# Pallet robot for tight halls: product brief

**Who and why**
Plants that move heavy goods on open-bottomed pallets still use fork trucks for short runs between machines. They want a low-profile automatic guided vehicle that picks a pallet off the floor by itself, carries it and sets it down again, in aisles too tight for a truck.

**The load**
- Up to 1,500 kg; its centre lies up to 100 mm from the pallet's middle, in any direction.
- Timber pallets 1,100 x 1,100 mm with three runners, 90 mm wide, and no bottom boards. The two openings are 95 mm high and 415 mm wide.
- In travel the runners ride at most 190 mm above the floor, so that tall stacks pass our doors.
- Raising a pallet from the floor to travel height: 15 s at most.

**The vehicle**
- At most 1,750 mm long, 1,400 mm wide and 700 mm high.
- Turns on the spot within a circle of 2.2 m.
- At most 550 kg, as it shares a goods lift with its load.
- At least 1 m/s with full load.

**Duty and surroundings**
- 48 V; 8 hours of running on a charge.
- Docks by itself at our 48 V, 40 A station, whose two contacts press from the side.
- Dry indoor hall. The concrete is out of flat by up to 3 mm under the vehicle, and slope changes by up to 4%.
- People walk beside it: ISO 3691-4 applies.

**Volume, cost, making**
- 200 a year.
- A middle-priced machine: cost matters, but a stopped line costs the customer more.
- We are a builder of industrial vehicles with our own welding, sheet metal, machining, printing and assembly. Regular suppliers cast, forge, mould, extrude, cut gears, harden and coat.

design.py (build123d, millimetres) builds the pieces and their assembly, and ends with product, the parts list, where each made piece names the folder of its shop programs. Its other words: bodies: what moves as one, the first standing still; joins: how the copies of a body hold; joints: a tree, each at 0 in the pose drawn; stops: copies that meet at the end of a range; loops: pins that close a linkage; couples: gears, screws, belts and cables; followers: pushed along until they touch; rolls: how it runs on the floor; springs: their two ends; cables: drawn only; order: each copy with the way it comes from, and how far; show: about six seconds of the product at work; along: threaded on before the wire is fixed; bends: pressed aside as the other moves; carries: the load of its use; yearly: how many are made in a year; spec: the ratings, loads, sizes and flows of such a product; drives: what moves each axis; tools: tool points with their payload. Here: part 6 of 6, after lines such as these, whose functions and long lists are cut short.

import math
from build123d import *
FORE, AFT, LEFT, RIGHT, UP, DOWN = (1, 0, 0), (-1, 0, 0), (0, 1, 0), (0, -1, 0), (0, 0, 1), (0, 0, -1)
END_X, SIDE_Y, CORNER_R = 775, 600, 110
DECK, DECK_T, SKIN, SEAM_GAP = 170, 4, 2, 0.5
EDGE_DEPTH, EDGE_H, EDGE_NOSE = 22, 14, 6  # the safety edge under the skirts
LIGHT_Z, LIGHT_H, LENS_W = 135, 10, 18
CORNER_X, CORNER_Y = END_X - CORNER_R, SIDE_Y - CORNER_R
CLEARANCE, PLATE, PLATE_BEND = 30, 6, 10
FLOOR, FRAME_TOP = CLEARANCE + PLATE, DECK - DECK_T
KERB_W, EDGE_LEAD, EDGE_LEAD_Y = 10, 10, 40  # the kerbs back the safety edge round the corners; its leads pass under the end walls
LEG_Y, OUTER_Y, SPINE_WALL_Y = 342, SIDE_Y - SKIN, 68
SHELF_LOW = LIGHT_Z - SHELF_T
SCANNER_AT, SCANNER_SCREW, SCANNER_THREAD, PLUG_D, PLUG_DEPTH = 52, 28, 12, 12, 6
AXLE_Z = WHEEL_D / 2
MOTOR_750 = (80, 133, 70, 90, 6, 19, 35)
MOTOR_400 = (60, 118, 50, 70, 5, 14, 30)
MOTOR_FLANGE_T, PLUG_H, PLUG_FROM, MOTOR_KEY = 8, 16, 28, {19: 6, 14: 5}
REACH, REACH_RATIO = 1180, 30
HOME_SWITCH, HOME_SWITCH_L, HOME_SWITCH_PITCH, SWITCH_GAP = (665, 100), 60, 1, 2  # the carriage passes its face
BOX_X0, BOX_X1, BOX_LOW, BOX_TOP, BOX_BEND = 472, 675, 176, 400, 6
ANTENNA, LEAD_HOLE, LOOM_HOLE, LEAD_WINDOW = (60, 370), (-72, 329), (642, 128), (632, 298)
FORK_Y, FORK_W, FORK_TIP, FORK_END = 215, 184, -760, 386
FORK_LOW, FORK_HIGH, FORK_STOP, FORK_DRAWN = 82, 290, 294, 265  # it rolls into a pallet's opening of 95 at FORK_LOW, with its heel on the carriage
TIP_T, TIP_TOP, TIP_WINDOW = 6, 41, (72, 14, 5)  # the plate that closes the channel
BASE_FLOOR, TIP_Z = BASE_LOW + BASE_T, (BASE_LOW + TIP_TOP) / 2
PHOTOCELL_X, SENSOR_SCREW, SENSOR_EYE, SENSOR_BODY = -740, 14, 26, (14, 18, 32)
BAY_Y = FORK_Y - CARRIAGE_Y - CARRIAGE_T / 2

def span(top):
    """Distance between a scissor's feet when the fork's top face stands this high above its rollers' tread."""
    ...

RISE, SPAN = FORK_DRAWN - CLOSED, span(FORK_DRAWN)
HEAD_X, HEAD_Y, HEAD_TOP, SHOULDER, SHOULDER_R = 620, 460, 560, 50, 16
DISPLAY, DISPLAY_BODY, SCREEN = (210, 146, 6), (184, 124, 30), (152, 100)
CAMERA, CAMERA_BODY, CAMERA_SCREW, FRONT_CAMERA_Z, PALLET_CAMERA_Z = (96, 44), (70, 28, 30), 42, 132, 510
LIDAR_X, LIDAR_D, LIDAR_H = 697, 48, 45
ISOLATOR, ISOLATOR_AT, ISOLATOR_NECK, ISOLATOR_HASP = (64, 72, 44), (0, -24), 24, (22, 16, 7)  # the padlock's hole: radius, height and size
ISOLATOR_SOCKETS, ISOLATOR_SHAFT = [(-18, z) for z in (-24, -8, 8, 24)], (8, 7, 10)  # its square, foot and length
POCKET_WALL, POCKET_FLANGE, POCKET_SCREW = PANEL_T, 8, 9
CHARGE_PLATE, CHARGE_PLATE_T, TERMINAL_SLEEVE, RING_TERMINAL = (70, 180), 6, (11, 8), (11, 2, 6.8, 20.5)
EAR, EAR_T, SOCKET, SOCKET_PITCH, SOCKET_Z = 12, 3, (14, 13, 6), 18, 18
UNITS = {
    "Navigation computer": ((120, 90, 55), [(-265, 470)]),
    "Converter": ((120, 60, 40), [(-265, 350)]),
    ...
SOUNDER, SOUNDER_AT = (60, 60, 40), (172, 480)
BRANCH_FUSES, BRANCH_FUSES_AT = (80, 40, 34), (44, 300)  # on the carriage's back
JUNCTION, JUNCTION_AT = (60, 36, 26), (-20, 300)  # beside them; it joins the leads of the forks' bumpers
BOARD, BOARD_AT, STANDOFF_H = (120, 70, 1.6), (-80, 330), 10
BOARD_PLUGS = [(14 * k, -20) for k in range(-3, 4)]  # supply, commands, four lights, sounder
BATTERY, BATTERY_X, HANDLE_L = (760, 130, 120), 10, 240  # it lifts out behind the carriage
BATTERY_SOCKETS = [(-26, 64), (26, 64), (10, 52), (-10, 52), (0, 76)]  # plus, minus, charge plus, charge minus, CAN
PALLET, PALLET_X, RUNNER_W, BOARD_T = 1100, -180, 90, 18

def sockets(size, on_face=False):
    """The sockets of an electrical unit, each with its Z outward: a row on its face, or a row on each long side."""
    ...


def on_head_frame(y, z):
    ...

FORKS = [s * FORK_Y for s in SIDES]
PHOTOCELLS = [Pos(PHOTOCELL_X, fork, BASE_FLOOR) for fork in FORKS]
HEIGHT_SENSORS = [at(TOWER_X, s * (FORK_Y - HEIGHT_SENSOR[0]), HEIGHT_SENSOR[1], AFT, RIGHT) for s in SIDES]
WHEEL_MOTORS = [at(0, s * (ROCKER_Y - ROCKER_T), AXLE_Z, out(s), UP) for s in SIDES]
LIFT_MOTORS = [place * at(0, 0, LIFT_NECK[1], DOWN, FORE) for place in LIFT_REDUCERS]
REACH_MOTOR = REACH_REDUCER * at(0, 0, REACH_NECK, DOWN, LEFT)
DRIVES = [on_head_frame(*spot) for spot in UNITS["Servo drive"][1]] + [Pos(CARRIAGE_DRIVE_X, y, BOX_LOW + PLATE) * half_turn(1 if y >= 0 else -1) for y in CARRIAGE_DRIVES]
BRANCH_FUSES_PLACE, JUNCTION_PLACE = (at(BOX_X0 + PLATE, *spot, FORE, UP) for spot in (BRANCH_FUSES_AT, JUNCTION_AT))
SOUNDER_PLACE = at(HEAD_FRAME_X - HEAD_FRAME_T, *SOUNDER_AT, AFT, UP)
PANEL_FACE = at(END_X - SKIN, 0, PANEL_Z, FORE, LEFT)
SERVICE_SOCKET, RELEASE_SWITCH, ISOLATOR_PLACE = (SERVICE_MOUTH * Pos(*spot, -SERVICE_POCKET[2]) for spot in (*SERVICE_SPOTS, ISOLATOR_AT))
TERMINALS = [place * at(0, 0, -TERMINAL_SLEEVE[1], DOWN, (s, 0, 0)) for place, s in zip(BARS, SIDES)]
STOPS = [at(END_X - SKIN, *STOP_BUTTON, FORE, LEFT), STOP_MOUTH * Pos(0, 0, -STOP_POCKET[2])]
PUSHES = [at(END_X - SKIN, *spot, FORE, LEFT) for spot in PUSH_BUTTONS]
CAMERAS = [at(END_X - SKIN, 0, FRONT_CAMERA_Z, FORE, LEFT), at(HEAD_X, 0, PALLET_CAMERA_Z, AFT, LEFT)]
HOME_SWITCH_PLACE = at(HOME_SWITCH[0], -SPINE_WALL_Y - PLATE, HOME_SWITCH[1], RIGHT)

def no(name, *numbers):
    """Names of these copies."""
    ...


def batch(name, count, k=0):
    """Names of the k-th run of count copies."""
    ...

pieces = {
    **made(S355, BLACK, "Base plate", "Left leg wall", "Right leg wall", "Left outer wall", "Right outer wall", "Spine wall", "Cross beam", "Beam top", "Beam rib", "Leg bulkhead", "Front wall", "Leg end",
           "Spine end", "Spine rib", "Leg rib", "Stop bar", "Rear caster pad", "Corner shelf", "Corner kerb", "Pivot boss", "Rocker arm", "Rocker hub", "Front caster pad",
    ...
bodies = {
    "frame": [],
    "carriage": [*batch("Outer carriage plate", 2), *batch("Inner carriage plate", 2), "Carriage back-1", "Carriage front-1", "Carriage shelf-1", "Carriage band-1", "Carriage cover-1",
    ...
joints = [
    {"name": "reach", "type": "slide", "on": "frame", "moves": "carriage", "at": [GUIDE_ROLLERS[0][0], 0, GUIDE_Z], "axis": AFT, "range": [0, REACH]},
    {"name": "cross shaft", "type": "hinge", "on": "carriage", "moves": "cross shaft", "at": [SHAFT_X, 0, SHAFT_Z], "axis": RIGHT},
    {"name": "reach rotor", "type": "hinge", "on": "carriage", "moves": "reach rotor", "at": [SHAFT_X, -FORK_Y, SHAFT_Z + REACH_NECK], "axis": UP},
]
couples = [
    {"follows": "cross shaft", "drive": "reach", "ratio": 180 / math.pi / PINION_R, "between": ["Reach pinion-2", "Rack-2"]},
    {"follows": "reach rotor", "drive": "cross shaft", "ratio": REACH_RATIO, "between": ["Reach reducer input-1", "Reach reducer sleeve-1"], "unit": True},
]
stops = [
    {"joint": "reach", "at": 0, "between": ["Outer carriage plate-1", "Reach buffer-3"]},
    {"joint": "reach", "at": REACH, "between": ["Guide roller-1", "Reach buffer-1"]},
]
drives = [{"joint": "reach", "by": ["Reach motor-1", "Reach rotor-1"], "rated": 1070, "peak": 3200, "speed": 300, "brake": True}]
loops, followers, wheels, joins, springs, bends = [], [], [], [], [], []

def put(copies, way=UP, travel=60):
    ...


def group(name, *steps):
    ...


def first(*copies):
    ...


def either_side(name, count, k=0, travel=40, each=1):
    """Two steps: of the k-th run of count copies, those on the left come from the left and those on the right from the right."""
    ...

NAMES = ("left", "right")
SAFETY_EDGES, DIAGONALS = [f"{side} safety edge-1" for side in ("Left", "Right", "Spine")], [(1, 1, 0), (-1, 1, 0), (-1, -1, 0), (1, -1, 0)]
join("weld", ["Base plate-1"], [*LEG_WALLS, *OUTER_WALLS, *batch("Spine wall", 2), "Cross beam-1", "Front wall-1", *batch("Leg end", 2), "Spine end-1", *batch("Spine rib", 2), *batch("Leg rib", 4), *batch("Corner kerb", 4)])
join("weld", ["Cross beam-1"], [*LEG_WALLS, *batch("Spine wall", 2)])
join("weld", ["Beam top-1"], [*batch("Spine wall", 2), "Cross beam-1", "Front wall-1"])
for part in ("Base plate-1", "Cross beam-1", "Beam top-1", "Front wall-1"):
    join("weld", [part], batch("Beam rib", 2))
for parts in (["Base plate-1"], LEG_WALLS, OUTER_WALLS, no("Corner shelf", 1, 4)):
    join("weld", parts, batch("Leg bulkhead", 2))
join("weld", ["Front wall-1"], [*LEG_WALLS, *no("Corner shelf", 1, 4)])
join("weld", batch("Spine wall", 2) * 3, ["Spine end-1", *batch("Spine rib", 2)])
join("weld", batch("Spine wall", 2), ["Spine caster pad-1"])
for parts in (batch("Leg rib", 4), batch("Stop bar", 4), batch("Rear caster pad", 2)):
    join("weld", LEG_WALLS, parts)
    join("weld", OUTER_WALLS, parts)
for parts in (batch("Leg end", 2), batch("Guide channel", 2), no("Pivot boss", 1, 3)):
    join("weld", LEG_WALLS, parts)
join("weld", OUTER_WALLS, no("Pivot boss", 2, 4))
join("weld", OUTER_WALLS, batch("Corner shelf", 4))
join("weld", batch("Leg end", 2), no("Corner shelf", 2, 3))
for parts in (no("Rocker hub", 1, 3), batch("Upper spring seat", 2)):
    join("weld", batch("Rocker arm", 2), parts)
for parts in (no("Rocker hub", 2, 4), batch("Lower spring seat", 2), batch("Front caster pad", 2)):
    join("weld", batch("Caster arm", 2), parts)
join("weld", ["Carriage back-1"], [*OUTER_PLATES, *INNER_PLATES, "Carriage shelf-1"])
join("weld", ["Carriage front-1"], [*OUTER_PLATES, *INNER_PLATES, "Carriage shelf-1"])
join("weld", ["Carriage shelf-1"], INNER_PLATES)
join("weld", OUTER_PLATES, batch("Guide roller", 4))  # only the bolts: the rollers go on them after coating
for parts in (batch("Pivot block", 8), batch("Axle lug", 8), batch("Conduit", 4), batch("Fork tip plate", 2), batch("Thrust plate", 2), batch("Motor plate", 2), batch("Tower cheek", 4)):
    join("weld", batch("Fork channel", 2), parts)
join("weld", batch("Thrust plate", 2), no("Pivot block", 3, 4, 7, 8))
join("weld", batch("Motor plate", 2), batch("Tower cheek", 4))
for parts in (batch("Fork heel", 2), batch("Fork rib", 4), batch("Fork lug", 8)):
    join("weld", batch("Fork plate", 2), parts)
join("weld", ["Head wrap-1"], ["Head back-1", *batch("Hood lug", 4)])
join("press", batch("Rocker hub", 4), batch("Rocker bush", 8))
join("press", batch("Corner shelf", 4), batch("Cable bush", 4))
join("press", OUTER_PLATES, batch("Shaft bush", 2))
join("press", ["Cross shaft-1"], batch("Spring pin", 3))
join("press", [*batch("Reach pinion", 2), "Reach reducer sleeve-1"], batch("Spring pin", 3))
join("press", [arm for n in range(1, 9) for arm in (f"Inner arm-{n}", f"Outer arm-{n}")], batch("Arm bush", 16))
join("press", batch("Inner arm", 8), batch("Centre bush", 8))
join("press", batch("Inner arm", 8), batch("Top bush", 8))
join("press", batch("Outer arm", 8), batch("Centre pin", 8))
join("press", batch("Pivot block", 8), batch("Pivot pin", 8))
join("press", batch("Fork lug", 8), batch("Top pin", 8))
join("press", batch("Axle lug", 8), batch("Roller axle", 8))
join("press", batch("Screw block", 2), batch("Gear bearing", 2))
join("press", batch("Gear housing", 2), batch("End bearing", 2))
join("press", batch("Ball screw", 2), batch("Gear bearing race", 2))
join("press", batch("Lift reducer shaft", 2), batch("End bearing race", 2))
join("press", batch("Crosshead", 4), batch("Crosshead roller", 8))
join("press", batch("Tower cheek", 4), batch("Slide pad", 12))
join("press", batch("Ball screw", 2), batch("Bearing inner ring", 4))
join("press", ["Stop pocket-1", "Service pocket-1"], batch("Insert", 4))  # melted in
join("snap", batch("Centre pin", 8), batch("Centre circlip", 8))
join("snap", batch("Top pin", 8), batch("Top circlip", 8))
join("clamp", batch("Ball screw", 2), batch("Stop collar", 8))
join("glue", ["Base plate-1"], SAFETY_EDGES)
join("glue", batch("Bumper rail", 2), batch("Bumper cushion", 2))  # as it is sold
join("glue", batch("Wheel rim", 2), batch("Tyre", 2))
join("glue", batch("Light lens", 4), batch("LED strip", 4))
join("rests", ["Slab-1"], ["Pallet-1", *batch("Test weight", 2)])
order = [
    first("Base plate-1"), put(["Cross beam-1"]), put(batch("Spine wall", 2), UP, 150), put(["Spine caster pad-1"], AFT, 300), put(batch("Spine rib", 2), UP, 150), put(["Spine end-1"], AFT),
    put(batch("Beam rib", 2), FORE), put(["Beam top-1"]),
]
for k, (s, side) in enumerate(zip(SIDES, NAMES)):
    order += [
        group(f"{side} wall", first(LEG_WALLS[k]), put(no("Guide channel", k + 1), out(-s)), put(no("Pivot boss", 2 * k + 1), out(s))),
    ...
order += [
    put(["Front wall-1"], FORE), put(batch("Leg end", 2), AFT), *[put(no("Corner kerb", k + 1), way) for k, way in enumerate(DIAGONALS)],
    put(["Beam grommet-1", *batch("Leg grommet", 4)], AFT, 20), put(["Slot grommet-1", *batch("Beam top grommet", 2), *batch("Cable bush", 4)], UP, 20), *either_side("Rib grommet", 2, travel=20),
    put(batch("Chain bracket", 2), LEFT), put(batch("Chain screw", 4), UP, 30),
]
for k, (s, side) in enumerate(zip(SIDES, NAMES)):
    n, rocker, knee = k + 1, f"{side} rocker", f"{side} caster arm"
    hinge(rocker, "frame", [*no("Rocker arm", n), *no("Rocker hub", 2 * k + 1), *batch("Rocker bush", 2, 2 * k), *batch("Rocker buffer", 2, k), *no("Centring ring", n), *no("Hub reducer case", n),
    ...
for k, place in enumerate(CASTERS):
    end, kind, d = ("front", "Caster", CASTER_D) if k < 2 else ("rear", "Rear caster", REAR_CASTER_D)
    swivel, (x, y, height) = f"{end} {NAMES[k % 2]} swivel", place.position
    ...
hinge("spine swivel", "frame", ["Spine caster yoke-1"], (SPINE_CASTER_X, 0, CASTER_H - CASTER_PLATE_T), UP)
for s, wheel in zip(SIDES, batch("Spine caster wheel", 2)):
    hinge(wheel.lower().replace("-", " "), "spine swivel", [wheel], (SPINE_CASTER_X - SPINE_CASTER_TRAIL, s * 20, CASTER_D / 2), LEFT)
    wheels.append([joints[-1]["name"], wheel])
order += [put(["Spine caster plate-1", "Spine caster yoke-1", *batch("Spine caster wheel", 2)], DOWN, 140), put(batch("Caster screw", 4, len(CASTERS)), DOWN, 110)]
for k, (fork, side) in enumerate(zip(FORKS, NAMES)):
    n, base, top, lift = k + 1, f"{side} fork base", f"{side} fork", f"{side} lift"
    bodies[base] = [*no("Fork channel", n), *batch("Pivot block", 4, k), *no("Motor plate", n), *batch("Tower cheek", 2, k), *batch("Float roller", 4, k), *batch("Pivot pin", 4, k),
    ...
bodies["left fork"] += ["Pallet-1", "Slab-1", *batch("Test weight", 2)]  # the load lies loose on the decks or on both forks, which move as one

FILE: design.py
order += [
    group("carriage", first("Carriage shelf-1"), *either_side("Inner carriage plate", 2), put(["Carriage back-1"], UP, 250), *either_side("Outer carriage plate", 2), put(["Carriage front-1"], FORE),
          *either_side("Guide roller", 4, each=2),
          put(["Lead grommet-1"], AFT, 20), put(["Loom grommet-1"], LEFT, 20), *either_side("Window grommet", 2, travel=20),
          *either_side("Shaft bush", 2), put(["Torque bush-1"], AFT, 10), put(["Torque bush-2"], FORE, 10), put(["Torque sleeve-1"], FORE, 20),
          put(["Reach reducer case-1", "Reach reducer sleeve-1", "Reach reducer input-1"], UP, 260), put(["Cross shaft-1"], LEFT, 700),
          put(["Torque washer-1"], FORE, 10), put(["Torque screw-1"], FORE, 30), *either_side("Reach pinion", 2), put(batch("Spring pin", 3), DOWN, 60),
          put(["Reach motor-1", "Reach rotor-1"], UP, 120), put(batch("Reach motor screw", 4), UP, 140), put(["Antenna-1"], AFT, 20),
          *[{"put": [f"@{side} fork unit"], "path": [[-20, 0, 0], [0, 0, -420]]} for side in NAMES],
          put(no("Float roller", 1, 2), LEFT, 30), put(no("Float roller", 7, 8), RIGHT, 30),
          *[{"put": no("Float roller", n), "path": [[0, y, 0], [0, 0, z]]} for n, y, z in ((3, -30, -140), (4, -30, 100), (5, 30, -140), (6, 30, 100))],
          put(no("Servo drive", 3, 4, 5), UP, 230), put(batch("Drive screw", 6), UP, 230), put(["Branch fuses-1", "Junction box-1"], FORE), put([*batch("Branch fuse screw", 2), *batch("Junction box screw", 2)], FORE),
          put(["Tow bracket-1"], RIGHT, 30), put(batch("Tow screw", 2), RIGHT, 30),
          put(["Chain bracket-3"], DOWN), put(batch("Chain screw", 2, 2), DOWN),
          put(["Carriage band-1", "Carriage cover-1"], UP, 240), *either_side("Cover screw", 12, each=6)),
    put(no("Reach buffer", 3, 4), AFT, 40), put(["Home switch-1"], RIGHT, 30), put(["Spine front deck-1"]), put(no("Deck screw", *range(33, 37))),
    put(["@carriage"], AFT, 1500),
    put(["Battery-1"], UP, 140), put(batch("Battery screw", 4), UP, 140), put(["Spine deck-1"]), put(no("Deck screw", *range(25, 33))),
    {"put": batch("Rack", 2), "path": [[0, 0, -5], [-80, 0, 0]]}, *either_side("Rack washer", 10, each=5, travel=20), *either_side("Rack screw", 10, each=5, travel=280),
    *[step for k in (0, 1) for step in (group(f"end stop {k + 1}", first(f"End stop-{k + 1}"), put(no("Reach buffer", k + 1), FORE, 20)), put([f"@end stop {k + 1}"], AFT))],
    *either_side("End stop screw", 4, each=2, travel=280),
    *[put(no(part, k + 1), way, 90) for part in ("Notch wall", "Scanner") for k, way in enumerate(DIAGONALS)],
    put(batch("Scanner screw", 8)), put(batch("Light lens", 4)), put(batch("Lens screw", 8)), put(batch("LED strip", 4)),
    *[put(no("Corner cover", k + 1), way) for k, way in enumerate(DIAGONALS)],
    *[put(no("Corner screw", *(4 * k + i for i in (1, 3)), *((4 * k + 12) % 16 + i for i in (2, 4))), way, 20) for k, way in enumerate((FORE, LEFT, AFT, RIGHT))],
    *either_side("Side skirt", 2), *either_side("Skirt screw", 20, each=10), put(batch("End cap", 2), AFT), put(batch("End cap screw", 4), AFT, 20),
    put(["Left deck-1", "Right deck-1"], UP, 60), put(batch("Deck screw", 24)),
    put(["Left pinion guard-1", "Right pinion guard-1"], UP, 90), *either_side("Pinion guard screw", 4, each=2),
    put(["Head frame-1"], UP, 260), put(batch("Head frame screw", 4)),
    put(["Navigation computer-1", "Converter-1", "Safety controller-1", "Network switch-1", "Main fuse-1", "Terminal block-1", "Precharge resistor-1", *batch("Contactor", 2), *batch("Servo drive", 2), *batch("Standoff", 6)], FORE, 80),
    put(batch("Unit screw", 22), FORE), put(["Lamp board-1"], FORE), put(batch("Board screw", 6), FORE), put(["Sounder-1"], AFT, 80), put(batch("Sounder screw", 2), AFT),
    group("panel", first("Control panel-1"), put(["Display-1", "Display glass-1"], FORE), put(batch("Display screw", 4), AFT),
          put(["Stop button-1", "Stop mushroom-1"], FORE), put(batch("Push button", 2), FORE), put(["Stop button nut-1", *batch("Push button nut", 2)], AFT), put(["Stop contacts-1"], AFT)),
    group("charge plate", first("Charge plate-1"), put(batch("Contact bar", 2), RIGHT), put(batch("Bar screw", 4), LEFT),
          *[put(batch(part, 2), LEFT, 30) for part in ("Terminal sleeve", "Ring terminal", "Terminal washer", "Terminal screw")]),
    group("stop pocket", first("Stop pocket-1"), put(no("Insert", 1, 2), LEFT, 10), put(["Stop button-2", "Stop mushroom-2"], LEFT), put(["Stop button nut-2"], RIGHT), put(["Stop contacts-2"], RIGHT)),
    group("service pocket", first("Service pocket-1"), put(no("Insert", 3, 4), LEFT, 10), put(["Release switch-1", "Service socket-1"], LEFT), put(["Release switch nut-1", "Service socket nut-1"], RIGHT),
          put(["Isolator-1"], RIGHT), put(["Isolator collar-1"], LEFT), put(["Isolator handle-1"], LEFT), put(["Handle screw-1"], LEFT)),
    group("hood", first("Head wrap-1"), put(batch("Hood lug", 4), FORE), put(["Head back-1"], AFT), put(["Lidar-1"]), put(batch("Lidar screw", 3), DOWN),
          put(batch("Charge screw", 2), RIGHT), put(["Charge pocket-1"], LEFT), put(["@charge plate"], LEFT), put(batch("Charge nut", 2), LEFT),
          put(["@stop pocket"], RIGHT), put(["@service pocket"], RIGHT), put(batch("Pocket screw", 4), LEFT),
          put(["Camera-2"], AFT), put(no("Camera screw", 3, 4), AFT), put(batch("Camera nut", 2), FORE)),
    put(["@hood"], UP, 420), put(batch("Back screw", 4), AFT, 20),
    group("front", first("Head front-1"), put(["@panel"], AFT), put(batch("Panel screw", 4), FORE)),
    put(["@front"], FORE), put(batch("Front screw", 12), FORE, 20), put(["Camera-1"], FORE), put(no("Camera screw", 1, 2), FORE),
    put(SAFETY_EDGES, DOWN, 20), put(["Pallet-1"], UP, 250), put(["Slab-1"]), put(batch("Test weight", 2)),
]

BEND = 3.6  # a cable's bend radius, in diameters


def corners_of(start, way, end):
    """Each word of way is a corner: "z190" goes to that height, "z" to the end's, and "x680,y505" moves on a slant."""
    spots = [list(start)]
    for word in way.split():
        spots.append(list(spots[-1]))
        for move in word.split(","):
            axis = "xyz".index(move[0])
            spots[-1][axis] = float(move[1:]) if move[1:] else list(end)[axis]
    return [Vector(*spot) for spot in (*spots, end)]


def cable(d, colour, start, way, end, on="frame", to=None, free=None):
    """A cable with rounded corners. If it goes on to another body, it hangs free round the corners from free[0] to free[1]."""
    spots = corners_of(start, way, end)
    ways = [(b - a).normalized() for a, b in zip(spots, spots[1:])]
    through = [[on, spots[0], ways[0]]]
    for k, (spot, a, b) in enumerate(zip(spots[1:], ways, ways[1:]), 1):
        body, half = to if free and k > free[1] else on, math.radians(a.get_angle(b)) / 2
        if free and free[0] <= k <= free[1]:
            continue
        if half < 0.01:
            through.append([body, spot, a])
            continue
        lead, inward = BEND * d * math.tan(half), (b - a).normalized() * (BEND * d * (1 / math.cos(half) - 1))
        through += [[body, spot - a * lead, a], [body, spot + inward, (a + b).normalized()], [body, spot + b * lead, b]]
    through.append([to or on, spots[-1], ways[-1]])
    return {"d": d, "finish": f"{colour} rubber", "through": [[body, list(spot), list(way)] for body, spot, way in through]}


def socket(name, k, copy=0):
    """Those on a unit's sides come first, then those on its face."""
    size, places = UNITS[name]
    return (on_head_frame(*places[copy]) * (sockets(size) + sockets(size, True))[k]).position


def drive_socket(drive, k):
    return (DRIVES[drive] * sockets(UNITS["Servo drive"][0], True)[k]).position


def branch_socket(k):
    return (BRANCH_FUSES_PLACE * sockets(BRANCH_FUSES, True)[k]).position


def junction_socket(k):
    return (JUNCTION_PLACE * sockets(JUNCTION, True)[k]).position


def isolator_socket(k):
    return spot_on(ISOLATOR_PLACE, *ISOLATOR_SOCKETS[k], SOCKET[2] - POCKET_WALL - ISOLATOR[2])


def battery_socket(k):
    return BATTERY_X + BATTERY[0] / 2 - SOCKET[2], BATTERY_SOCKETS[k][0], FLOOR + BATTERY_SOCKETS[k][1]


def board_plug(k):
    return (on_head_frame(*BOARD_AT) * Pos(*BOARD_PLUGS[k], STANDOFF_H + BOARD[2])).position


def spot_on(place, x, y, z):
    return (place * Pos(x, y, z)).position


def motor_plug(place, motor, k, side=0):
    """The power and brake plug (-1) or the encoder's (1), on top of a motor's plug box or on one of its sides."""
    return spot_on(place, motor[0] / 2 + (PLUG_H / 2 if side else PLUG_H), 15 * side, PLUG_FROM - motor[1] - 9 * k)


def light(s, way):
    return way * (END_X - LENS_W - 1.5), s * CORNER_Y, LIGHT_Z + LIGHT_H / 2


def scanner_plug(s, way):
    return way * (CORNER_X + SCANNER_AT), s * (CORNER_Y + SCANNER_AT), SHELF_LOW - SKIN - PLUG_DEPTH


def terminal_barrel(k):
    return spot_on(TERMINALS[k], RING_TERMINAL[3], 0, RING_TERMINAL[2] / 2)


def bumper_plug(s):
    return FORK_TIP, s * (FORK_Y + TIP_WINDOW[0] / 2 - 7), TIP_Z


def edge_plug(x, y):
    return x, y, (FLOOR + CLEARANCE + EDGE_H) / 2


# The electrics
# 48 V, 100 A: battery, isolator, main fuse, two contactors in series, terminal block (16 mm2). The resistor across the second contactor charges the drives before it closes.
#   The isolator is worked from outside and takes a padlock. Its two poles break the battery's plus and its charge plus, so that all beyond it is dead.
#   From there 40 A fuses feed the wheel drives (flat, 2 x 4 mm2; 20 A, 60 A peak), and a 63 A fuse the carriage's branch fuses (flat, 2 x 10 mm2):
#   30 A for each lift's drive (flat, 2 x 4 mm2) and 15 A for the reach's (flat, 2 x 2.5 mm2). These never work with the wheels at full load.
# 48 V, 40 A: the two contact bars charge the battery (10 mm2) through a 50 A fuse, the isolator and its protection board, which keeps them dead until the charger answers.
# 24 V, 12 A: the converter, fed by the 10 A fuse ahead of the contactors and switched on by the right push button, feeds computer, safety controller, switch and lamp board.
# Each drive has one cable for its motor's phases and 24 V brake (orange; 2.5 mm2, the reach's 1.5), and one for its encoder (green); the brakes close without power.
# Safety controller: its inputs are both stop buttons, the left push button (reset), the four scanners, the three safety edges, both forks' bumpers,
#   the home switch, and each drive's safe speed and position. Its outputs are the contactors' coils and, in the bus cable with CAN and 24 V, safe stop 1, safe torque off
#   and the brakes' own 24 V, which runs through its force-guided relay and then each drive's brake output.
# A scanner, edge, bumper or stop button first has the motors brake along a watched ramp (0.6 m from full speed with the rated load). At rest, or if the ramp is missed,
#   torque goes off and the relay closes all five brakes; a stop button, an edge or a bumper also opens both contactors.
# The scanners' fields follow the safe speed, and the rear ones leave room for forks and pallet only while the reach is out and the speed is under 0.3 m/s.
#   The forks' tips are then guarded by their bumpers, which are two-channel switches like the edges: the reach stops in 15 of their 20 mm of travel.
#   Between the scanners a wedge, 380 deep at the ends and 520 at the sides, is guarded by the edges and the bumpers: from rest the robot creeps at 0.1 m/s
#   for 0.6 m or 30 degrees, and so stops within their travel. Lidar and cameras hold it back before that.
# The height sensors end each lift's stroke ahead of its collars and check its encoder; the robot travels only with the forks home and closed.
# With a flat battery, 24 V on the service socket and the key switch, held against its spring, open the wheels' and the reach's brakes, never the lifts'.
# The switch feeds and reads lidar, cameras and display. The computer reads battery and antenna.
# The lamp board takes the computer's commands over RS-485, and switches the four corner lights and the sounder.
# The cables are tied to the plates every 200. Beside the spine four of them run in an energy chain, of which only the brackets are drawn
cables = [
    # 48 V
    cable(8, "red", socket("Main fuse", 2), "z195 y", socket("Contactor", 0)),
    cable(8, "red", socket("Contactor", 1), "z195 y", socket("Contactor", 0, 1)),
    cable(8, "red", socket("Contactor", 3, 1), "", socket("Terminal block", 4)),
    cable(8, "red", battery_socket(0), "x660 x727,y51,z110 y100 x743,z154,y193 z203 x739,y280 y335 x,z360 z", isolator_socket(1)),
    cable(8, "red", isolator_socket(0), "y351 x734,z309 y22 x,y-30,z280 y", socket("Main fuse", 4)),
    cable(8, "black", battery_socket(1), "x700 x749,y48 z195 y,z235 z266 x,z298", socket("Terminal block", 1)),
    cable(6, "black", socket("Terminal block", 9), "z375 x763 z y", drive_socket(0, 0)),
    cable(6, "black", socket("Terminal block", 6), "z375 x763 z y", drive_socket(1, 5)),
    cable(6, "red", terminal_barrel(0), "x765 z201 x y", socket("Main fuse", 1)),
    cable(6, "red", isolator_socket(3), "y376 x708,y310,z415 y24 z284 y x,z255", socket("Main fuse", 5)),
    cable(6, "red", battery_socket(2), "x661 x737,y57,z93 y169 x751,z159,y181 z200 x732,y204 y344 x743,z333 x,z", isolator_socket(2)),
    cable(6, "black", terminal_barrel(1), "x633 y-352 x741 y-56 z y", battery_socket(3)),
    cable(4, "red", socket("Main fuse", 3), "z288 y", socket("Converter", 4)),
    cable(4, "black", socket("Terminal block", 7), "z378 x751 y z306 x", socket("Converter", 3)),
    cable(3, "red", socket("Precharge resistor", 2), "z203 y220 x708,y195 y160 x,y", socket("Contactor", 1, 1)),
    cable(3, "red", socket("Precharge resistor", 3), "z203 y336 z230 x709,z250 z302 y140 x,y", socket("Terminal block", 3)),
    # 24 V
    cable(4, "brown", socket("Converter", 5), "z306 x751 z273 y z", board_plug(0)),
    cable(4, "brown", socket("Converter", 6), "", socket("Navigation computer", 0)),
    cable(4, "brown", socket("Converter", 11), "z396 y159 x751 z434 y x", socket("Safety controller", 9)),
    cable(4, "brown", socket("Converter", 10), "z396 x767 y z429 x", socket("Network switch", 4)),
    cable(3, "brown", socket("Converter", 9), "z405 x742 y x718 z", spot_on(PUSHES[1], 0, 0, -30)),
    # motors, brakes and encoders
    cable(11, "orange", drive_socket(2, 1), "z x643 y", motor_plug(LIFT_MOTORS[0], MOTOR_750, -1), "carriage", "left fork base", free=(3, 3)),
    cable(5, "green", drive_socket(2, 2), "z255 y93 z x622 y", motor_plug(LIFT_MOTORS[0], MOTOR_750, 1), "carriage", "left fork base", free=(5, 5)),
    cable(11, "orange", drive_socket(4, 4), "z x643 y", motor_plug(LIFT_MOTORS[1], MOTOR_750, -1), "carriage", "right fork base", free=(3, 3)),
    cable(5, "green", drive_socket(4, 3), "z255 y-93 z x622 y", motor_plug(LIFT_MOTORS[1], MOTOR_750, 1), "carriage", "right fork base", free=(5, 5)),
    cable(9, "orange", drive_socket(3, 3), "z327 x515,y-78 x z", motor_plug(REACH_MOTOR, MOTOR_400, -1), "carriage"),
    cable(5, "green", drive_socket(3, 2), "z312 x510,y-65,z327 x z", motor_plug(REACH_MOTOR, MOTOR_400, 1), "carriage"),
    cable(11, "orange", drive_socket(0, 5), "x766 y x756,z140 x220 x150,z143 x70,z", motor_plug(WHEEL_MOTORS[0], MOTOR_750, -1, 1), to="left rocker", free=(5, 5)),
    cable(5, "green", drive_socket(0, 4), "x754 z258 y417 z140 y x220 x150,z143 x70,z", motor_plug(WHEEL_MOTORS[0], MOTOR_750, 1, 1), to="left rocker", free=(8, 8)),
    cable(11, "orange", drive_socket(1, 0), "x766 y x756,z140 x220 x150,z143 x70,z", motor_plug(WHEEL_MOTORS[1], MOTOR_750, -1, -1), to="right rocker", free=(5, 5)),
    cable(5, "green", drive_socket(1, 1), "x754 z258 y-417 z140 y x220 x150,z143 x70,z", motor_plug(WHEEL_MOTORS[1], MOTOR_750, 1, -1), to="right rocker", free=(8, 8)),
    # to and on the carriage
    cable(6, "black", branch_socket(0), "x", drive_socket(2, 0), "carriage"),
    cable(5, "black", branch_socket(2), "x y", drive_socket(3, 1), "carriage"),
    cable(6, "black", branch_socket(1), "x y", drive_socket(4, 5), "carriage"),
    cable(4, "violet", drive_socket(2, 3), "z228 x,y", drive_socket(3, 0), "carriage"),
    cable(4, "violet", drive_socket(3, 4), "z240 x,y", drive_socket(4, 2), "carriage"),
    cable(3, "grey", drive_socket(2, 4), "z252 y100 x611,y115 y155 z150 z62 x", spot_on(HEIGHT_SENSORS[0], 0, -SENSOR_BODY[1] / 2, 18), "carriage", "left fork base", free=(5, 5)),
    cable(3, "grey", drive_socket(4, 1), "z252 y-100 x611,y-115 y-155 z150 z62 x", spot_on(HEIGHT_SENSORS[1], 0, -SENSOR_BODY[1] / 2, 18), "carriage", "right fork base", free=(5, 5)),
    cable(3, "grey", drive_socket(2, 5), "z252 y155 z150 z57 x405 x375,y127,z59 x-690 x-712,y143,z46 x,y170,z", spot_on(PHOTOCELLS[0], 0, -SENSOR_BODY[1] / 2, SENSOR_EYE), "carriage", "left fork base", free=(3, 3)),
    cable(3, "grey", drive_socket(4, 0), "z252 y-155 z150 z57 x405 x375,y-127,z59 x-690 x-712,y-143,z46 x,y-170,z", spot_on(PHOTOCELLS[1], 0, SENSOR_BODY[1] / 2, SENSOR_EYE), "carriage", "right fork base", free=(3, 3)),
    cable(3, "yellow", junction_socket(2), "x618 y70 y110,z340 y275 z150 z59 x405 x375,y303 x-690 x-712,y287,z46 x-735,y,z", bumper_plug(1), "carriage", "left fork base", free=(5, 5)),
    cable(3, "yellow", junction_socket(1), "x609 y-70 x618,y-110,z340 y-275 z150 z59 x405 x375,y-303 x-690 x-712,y-287,z46 x-735,y,z", bumper_plug(-1), "carriage", "right fork base", free=(5, 5)),
    cable(8, "black", socket("Terminal block", 5), "z385 y0 z278 x733,z247 z209 y116 x746,z170 z48 x707,y84 x15 x-25 z128 x600 x651 y192 z y", branch_socket(3), to="carriage", free=(11, 12)),
    cable(6, "grey", socket("Safety controller", 0), "z315 y176 z235 x751,y122,z180 z135 x748,y127,z100 z48 x708,y95 x15 x-25 z128 x600 x640 y155 z180 x654,z230 z310 y20 x,y", drive_socket(3, 5), to="carriage", free=(10, 11)),
    cable(4, "yellow", socket("Safety controller", 16), "x764 z208 y145,z195 x751,y129,z183 z150 x754,z135 z43 x706,y90 x15 x-25 z133 x605 x634,y112 y138 z257 y110 x600,y60,z265 x515,y,z", junction_socket(0), to="carriage", free=(10, 11)),
    cable(3, "black", socket("Navigation computer", 9), "z528 x745 y-99 z279 y168 z215 x743,y127,z180 z150 y138,z130 z48 x706,y102 x15 x-25 z128 x600 x630 y140 z262 y108 z y", (BOX_X0 + PLATE + 4, *ANTENNA), to="carriage", free=(13, 14)),
    # stop circuit and drive bus
    cable(3, "yellow", spot_on(STOPS[0], -5, -19, -39), "z y108 x709 y", spot_on(PUSHES[0], 0, 0, -30)),

    cable(4, "yellow", socket("Safety controller", 6), "z447 x766 y x", spot_on(STOPS[0], 5, -19, -39)),
    cable(4, "yellow", socket("Safety controller", 11), "z426 x751 y z300 x", spot_on(STOPS[1], -5, 19, -39)),
    cable(4, "violet", socket("Safety controller", 3), "z288 x751 z", drive_socket(0, 3)),
    cable(4, "violet", drive_socket(0, 2), "x769 y", drive_socket(1, 3)),
    cable(3, "yellow", socket("Safety controller", 1), "z288 x742 y x", socket("Contactor", 2, 1)),
    cable(3, "yellow", socket("Safety controller", 2), "z294 x742 y x", socket("Contactor", 3)),
    cable(5, "yellow", socket("Safety controller", 5), "z288 y387 z152 x,y", scanner_plug(1, 1)),
    cable(5, "yellow", socket("Safety controller", 4), "z288 x762 y408 z137 y365 x640 x560,z129 x y420 y470,z152 y", scanner_plug(1, -1)),
    cable(5, "yellow", socket("Safety controller", 7), "z447 y165 z183 y-400 y-447,z152 x,y", scanner_plug(-1, 1)),
    cable(5, "yellow", socket("Safety controller", 8), "z429 x762 z375 y-408 z137 y-365 x640 x560,z129 x y-420 y-470,z152 y", scanner_plug(-1, -1)),
    cable(3, "yellow", socket("Safety controller", 15), "x768 z171 y x744 z", edge_plug(END_X - SKIN, EDGE_LEAD_Y)),
    cable(3, "yellow", socket("Safety controller", 12), "x765 z210 x741 y15 z y", edge_plug(END_X - SKIN, -EDGE_LEAD_Y)),
    cable(3, "yellow", socket("Safety controller", 14), "x768 z180 y56 x741 z84 x705 y32 x430 y64.5 z39 x-383 y20,z80 x-445 x-490,z120 x-710 x-745,z80 y,z", edge_plug(SKIN - END_X, 0)),
    cable(3, "yellow", socket("Safety controller", 13), "x765 z300 x741 y-16 z141 x702 z116 x y-33 y-52,z", spot_on(HOME_SWITCH_PLACE, 0, 0, BAY_Y - SWITCH_GAP - SPINE_WALL_Y - PLATE - HOME_SWITCH_L)),
    cable(4, "brown", socket("Safety controller", 17), "x765 y384 z x", spot_on(RELEASE_SWITCH, -4, 0, -30)),
    cable(4, "brown", spot_on(SERVICE_SOCKET, 0, 0, -30), "y384 x", spot_on(RELEASE_SWITCH, 4, 0, -30)),
    # data
    cable(4, "blue", socket("Network switch", 5), "z y120 x,y80", (LIDAR_X, 6, HEAD_TOP - 6)),
    cable(3, "violet", socket("Navigation computer", 5), "z396 x742 y z", board_plug(1)),
    cable(4, "blue", socket("Network switch", 0), "z456 y33 z423 y z", spot_on(PANEL_FACE, 0, 0, -DISPLAY_BODY[2])),
    cable(4, "blue", socket("Network switch", 1), "z456 x751 y99 z x670 y", spot_on(CAMERAS[1], 0, 0, -CAMERA_BODY[2])),
    cable(4, "blue", socket("Navigation computer", 11), "z546 x751 y x", socket("Network switch", 6)),
    cable(4, "blue", socket("Network switch", 2), "z417 x751 y190 z112 x719 y55 y25,z y", spot_on(CAMERAS[0], 0, 0, -CAMERA_BODY[2])),
    cable(4, "violet", socket("Navigation computer", 10), "z543 x757 y z426 x", socket("Safety controller", 10)),
    cable(4, "violet", socket("Navigation computer", 1), "z387 x751 z249 y-42 z y", battery_socket(4)),
    # lights and sounder
    cable(3, "white", board_plug(6), "x730 z x", (SOUNDER_PLACE * sockets(SOUNDER)[1]).position),
    cable(3, "white", board_plug(5), "x y423 z", light(1, 1)),
    cable(3, "white", board_plug(4), "x756 z176 y330 x700,y387 z152 x660,y365 x620 x540,z135 x-680 x-720,z x", light(1, -1)),
    cable(3, "white", board_plug(2), "x y-456 z", light(-1, 1)),
    cable(3, "white", board_plug(3), "x730 z285 y-387 z152 x660,y-365 x620 x540,z135 x-680 x-720,z x", light(-1, -1)),
]


def lifts(top):
    """Both lifts, set for this height of the forks above their rollers' tread."""
    return {f"{side} lift": SPAN - span(top) for side in NAMES}


def drive(distance):
    """Both wheels, turned for this distance."""
    return {f"{side} wheel": math.degrees(distance / AXLE_Z) for side in NAMES}


product = {
    "name": "Low-profile pallet AGV, 1,500 kg",
    "yearly": 200,
    "pieces": pieces,
    "bodies": bodies,
    "joins": joins,
    "joints": joints,
    "stops": stops,
    "loops": loops,
    "couples": couples,
    "followers": followers,
    "springs": springs,
    "bends": bends,
    "drives": drives,
    "rolls": {"along": FORE, "wheels": wheels, "driven_by": "left wheel"},  # both wheels drive, and steer by their difference
    "tools": [{"on": f"Fork plate-{k + 1}", "at": [PALLET_X, fork, FORK_DRAWN], "payload_kg": 750} for k, fork in enumerate(FORKS)],
    "carries": [{"on": ["Left deck-1", "Spine deck-1", "Right deck-1"], "newtons": 14700}, {"on": batch("Fork plate", 2), "newtons": 14700}],
    "cables": cables,
    "order": order,
    "show": [
        {"move": lifts(FORK_HIGH), "seconds": 0.5},
        {"move": {"reach": REACH, **drive(REACH)}, "seconds": 1.4},
        {"move": lifts(FORK_DRAWN - DECK), "seconds": 1.1},
        {"move": lifts(FORK_HIGH), "seconds": 1.1},
        {"move": {"reach": 0, **drive(0)}, "seconds": 1.4},
        {"move": lifts(FORK_DRAWN), "seconds": 0.5},
        {"move": drive(600), "seconds": 1},
    ],
    "spec": {"size": [2 * (END_X - SKIN + EDGE_DEPTH), 2 * (OUTER_Y + EDGE_DEPTH), None], "grams": 450000, "volts": 48, "run_hours": 8},
}
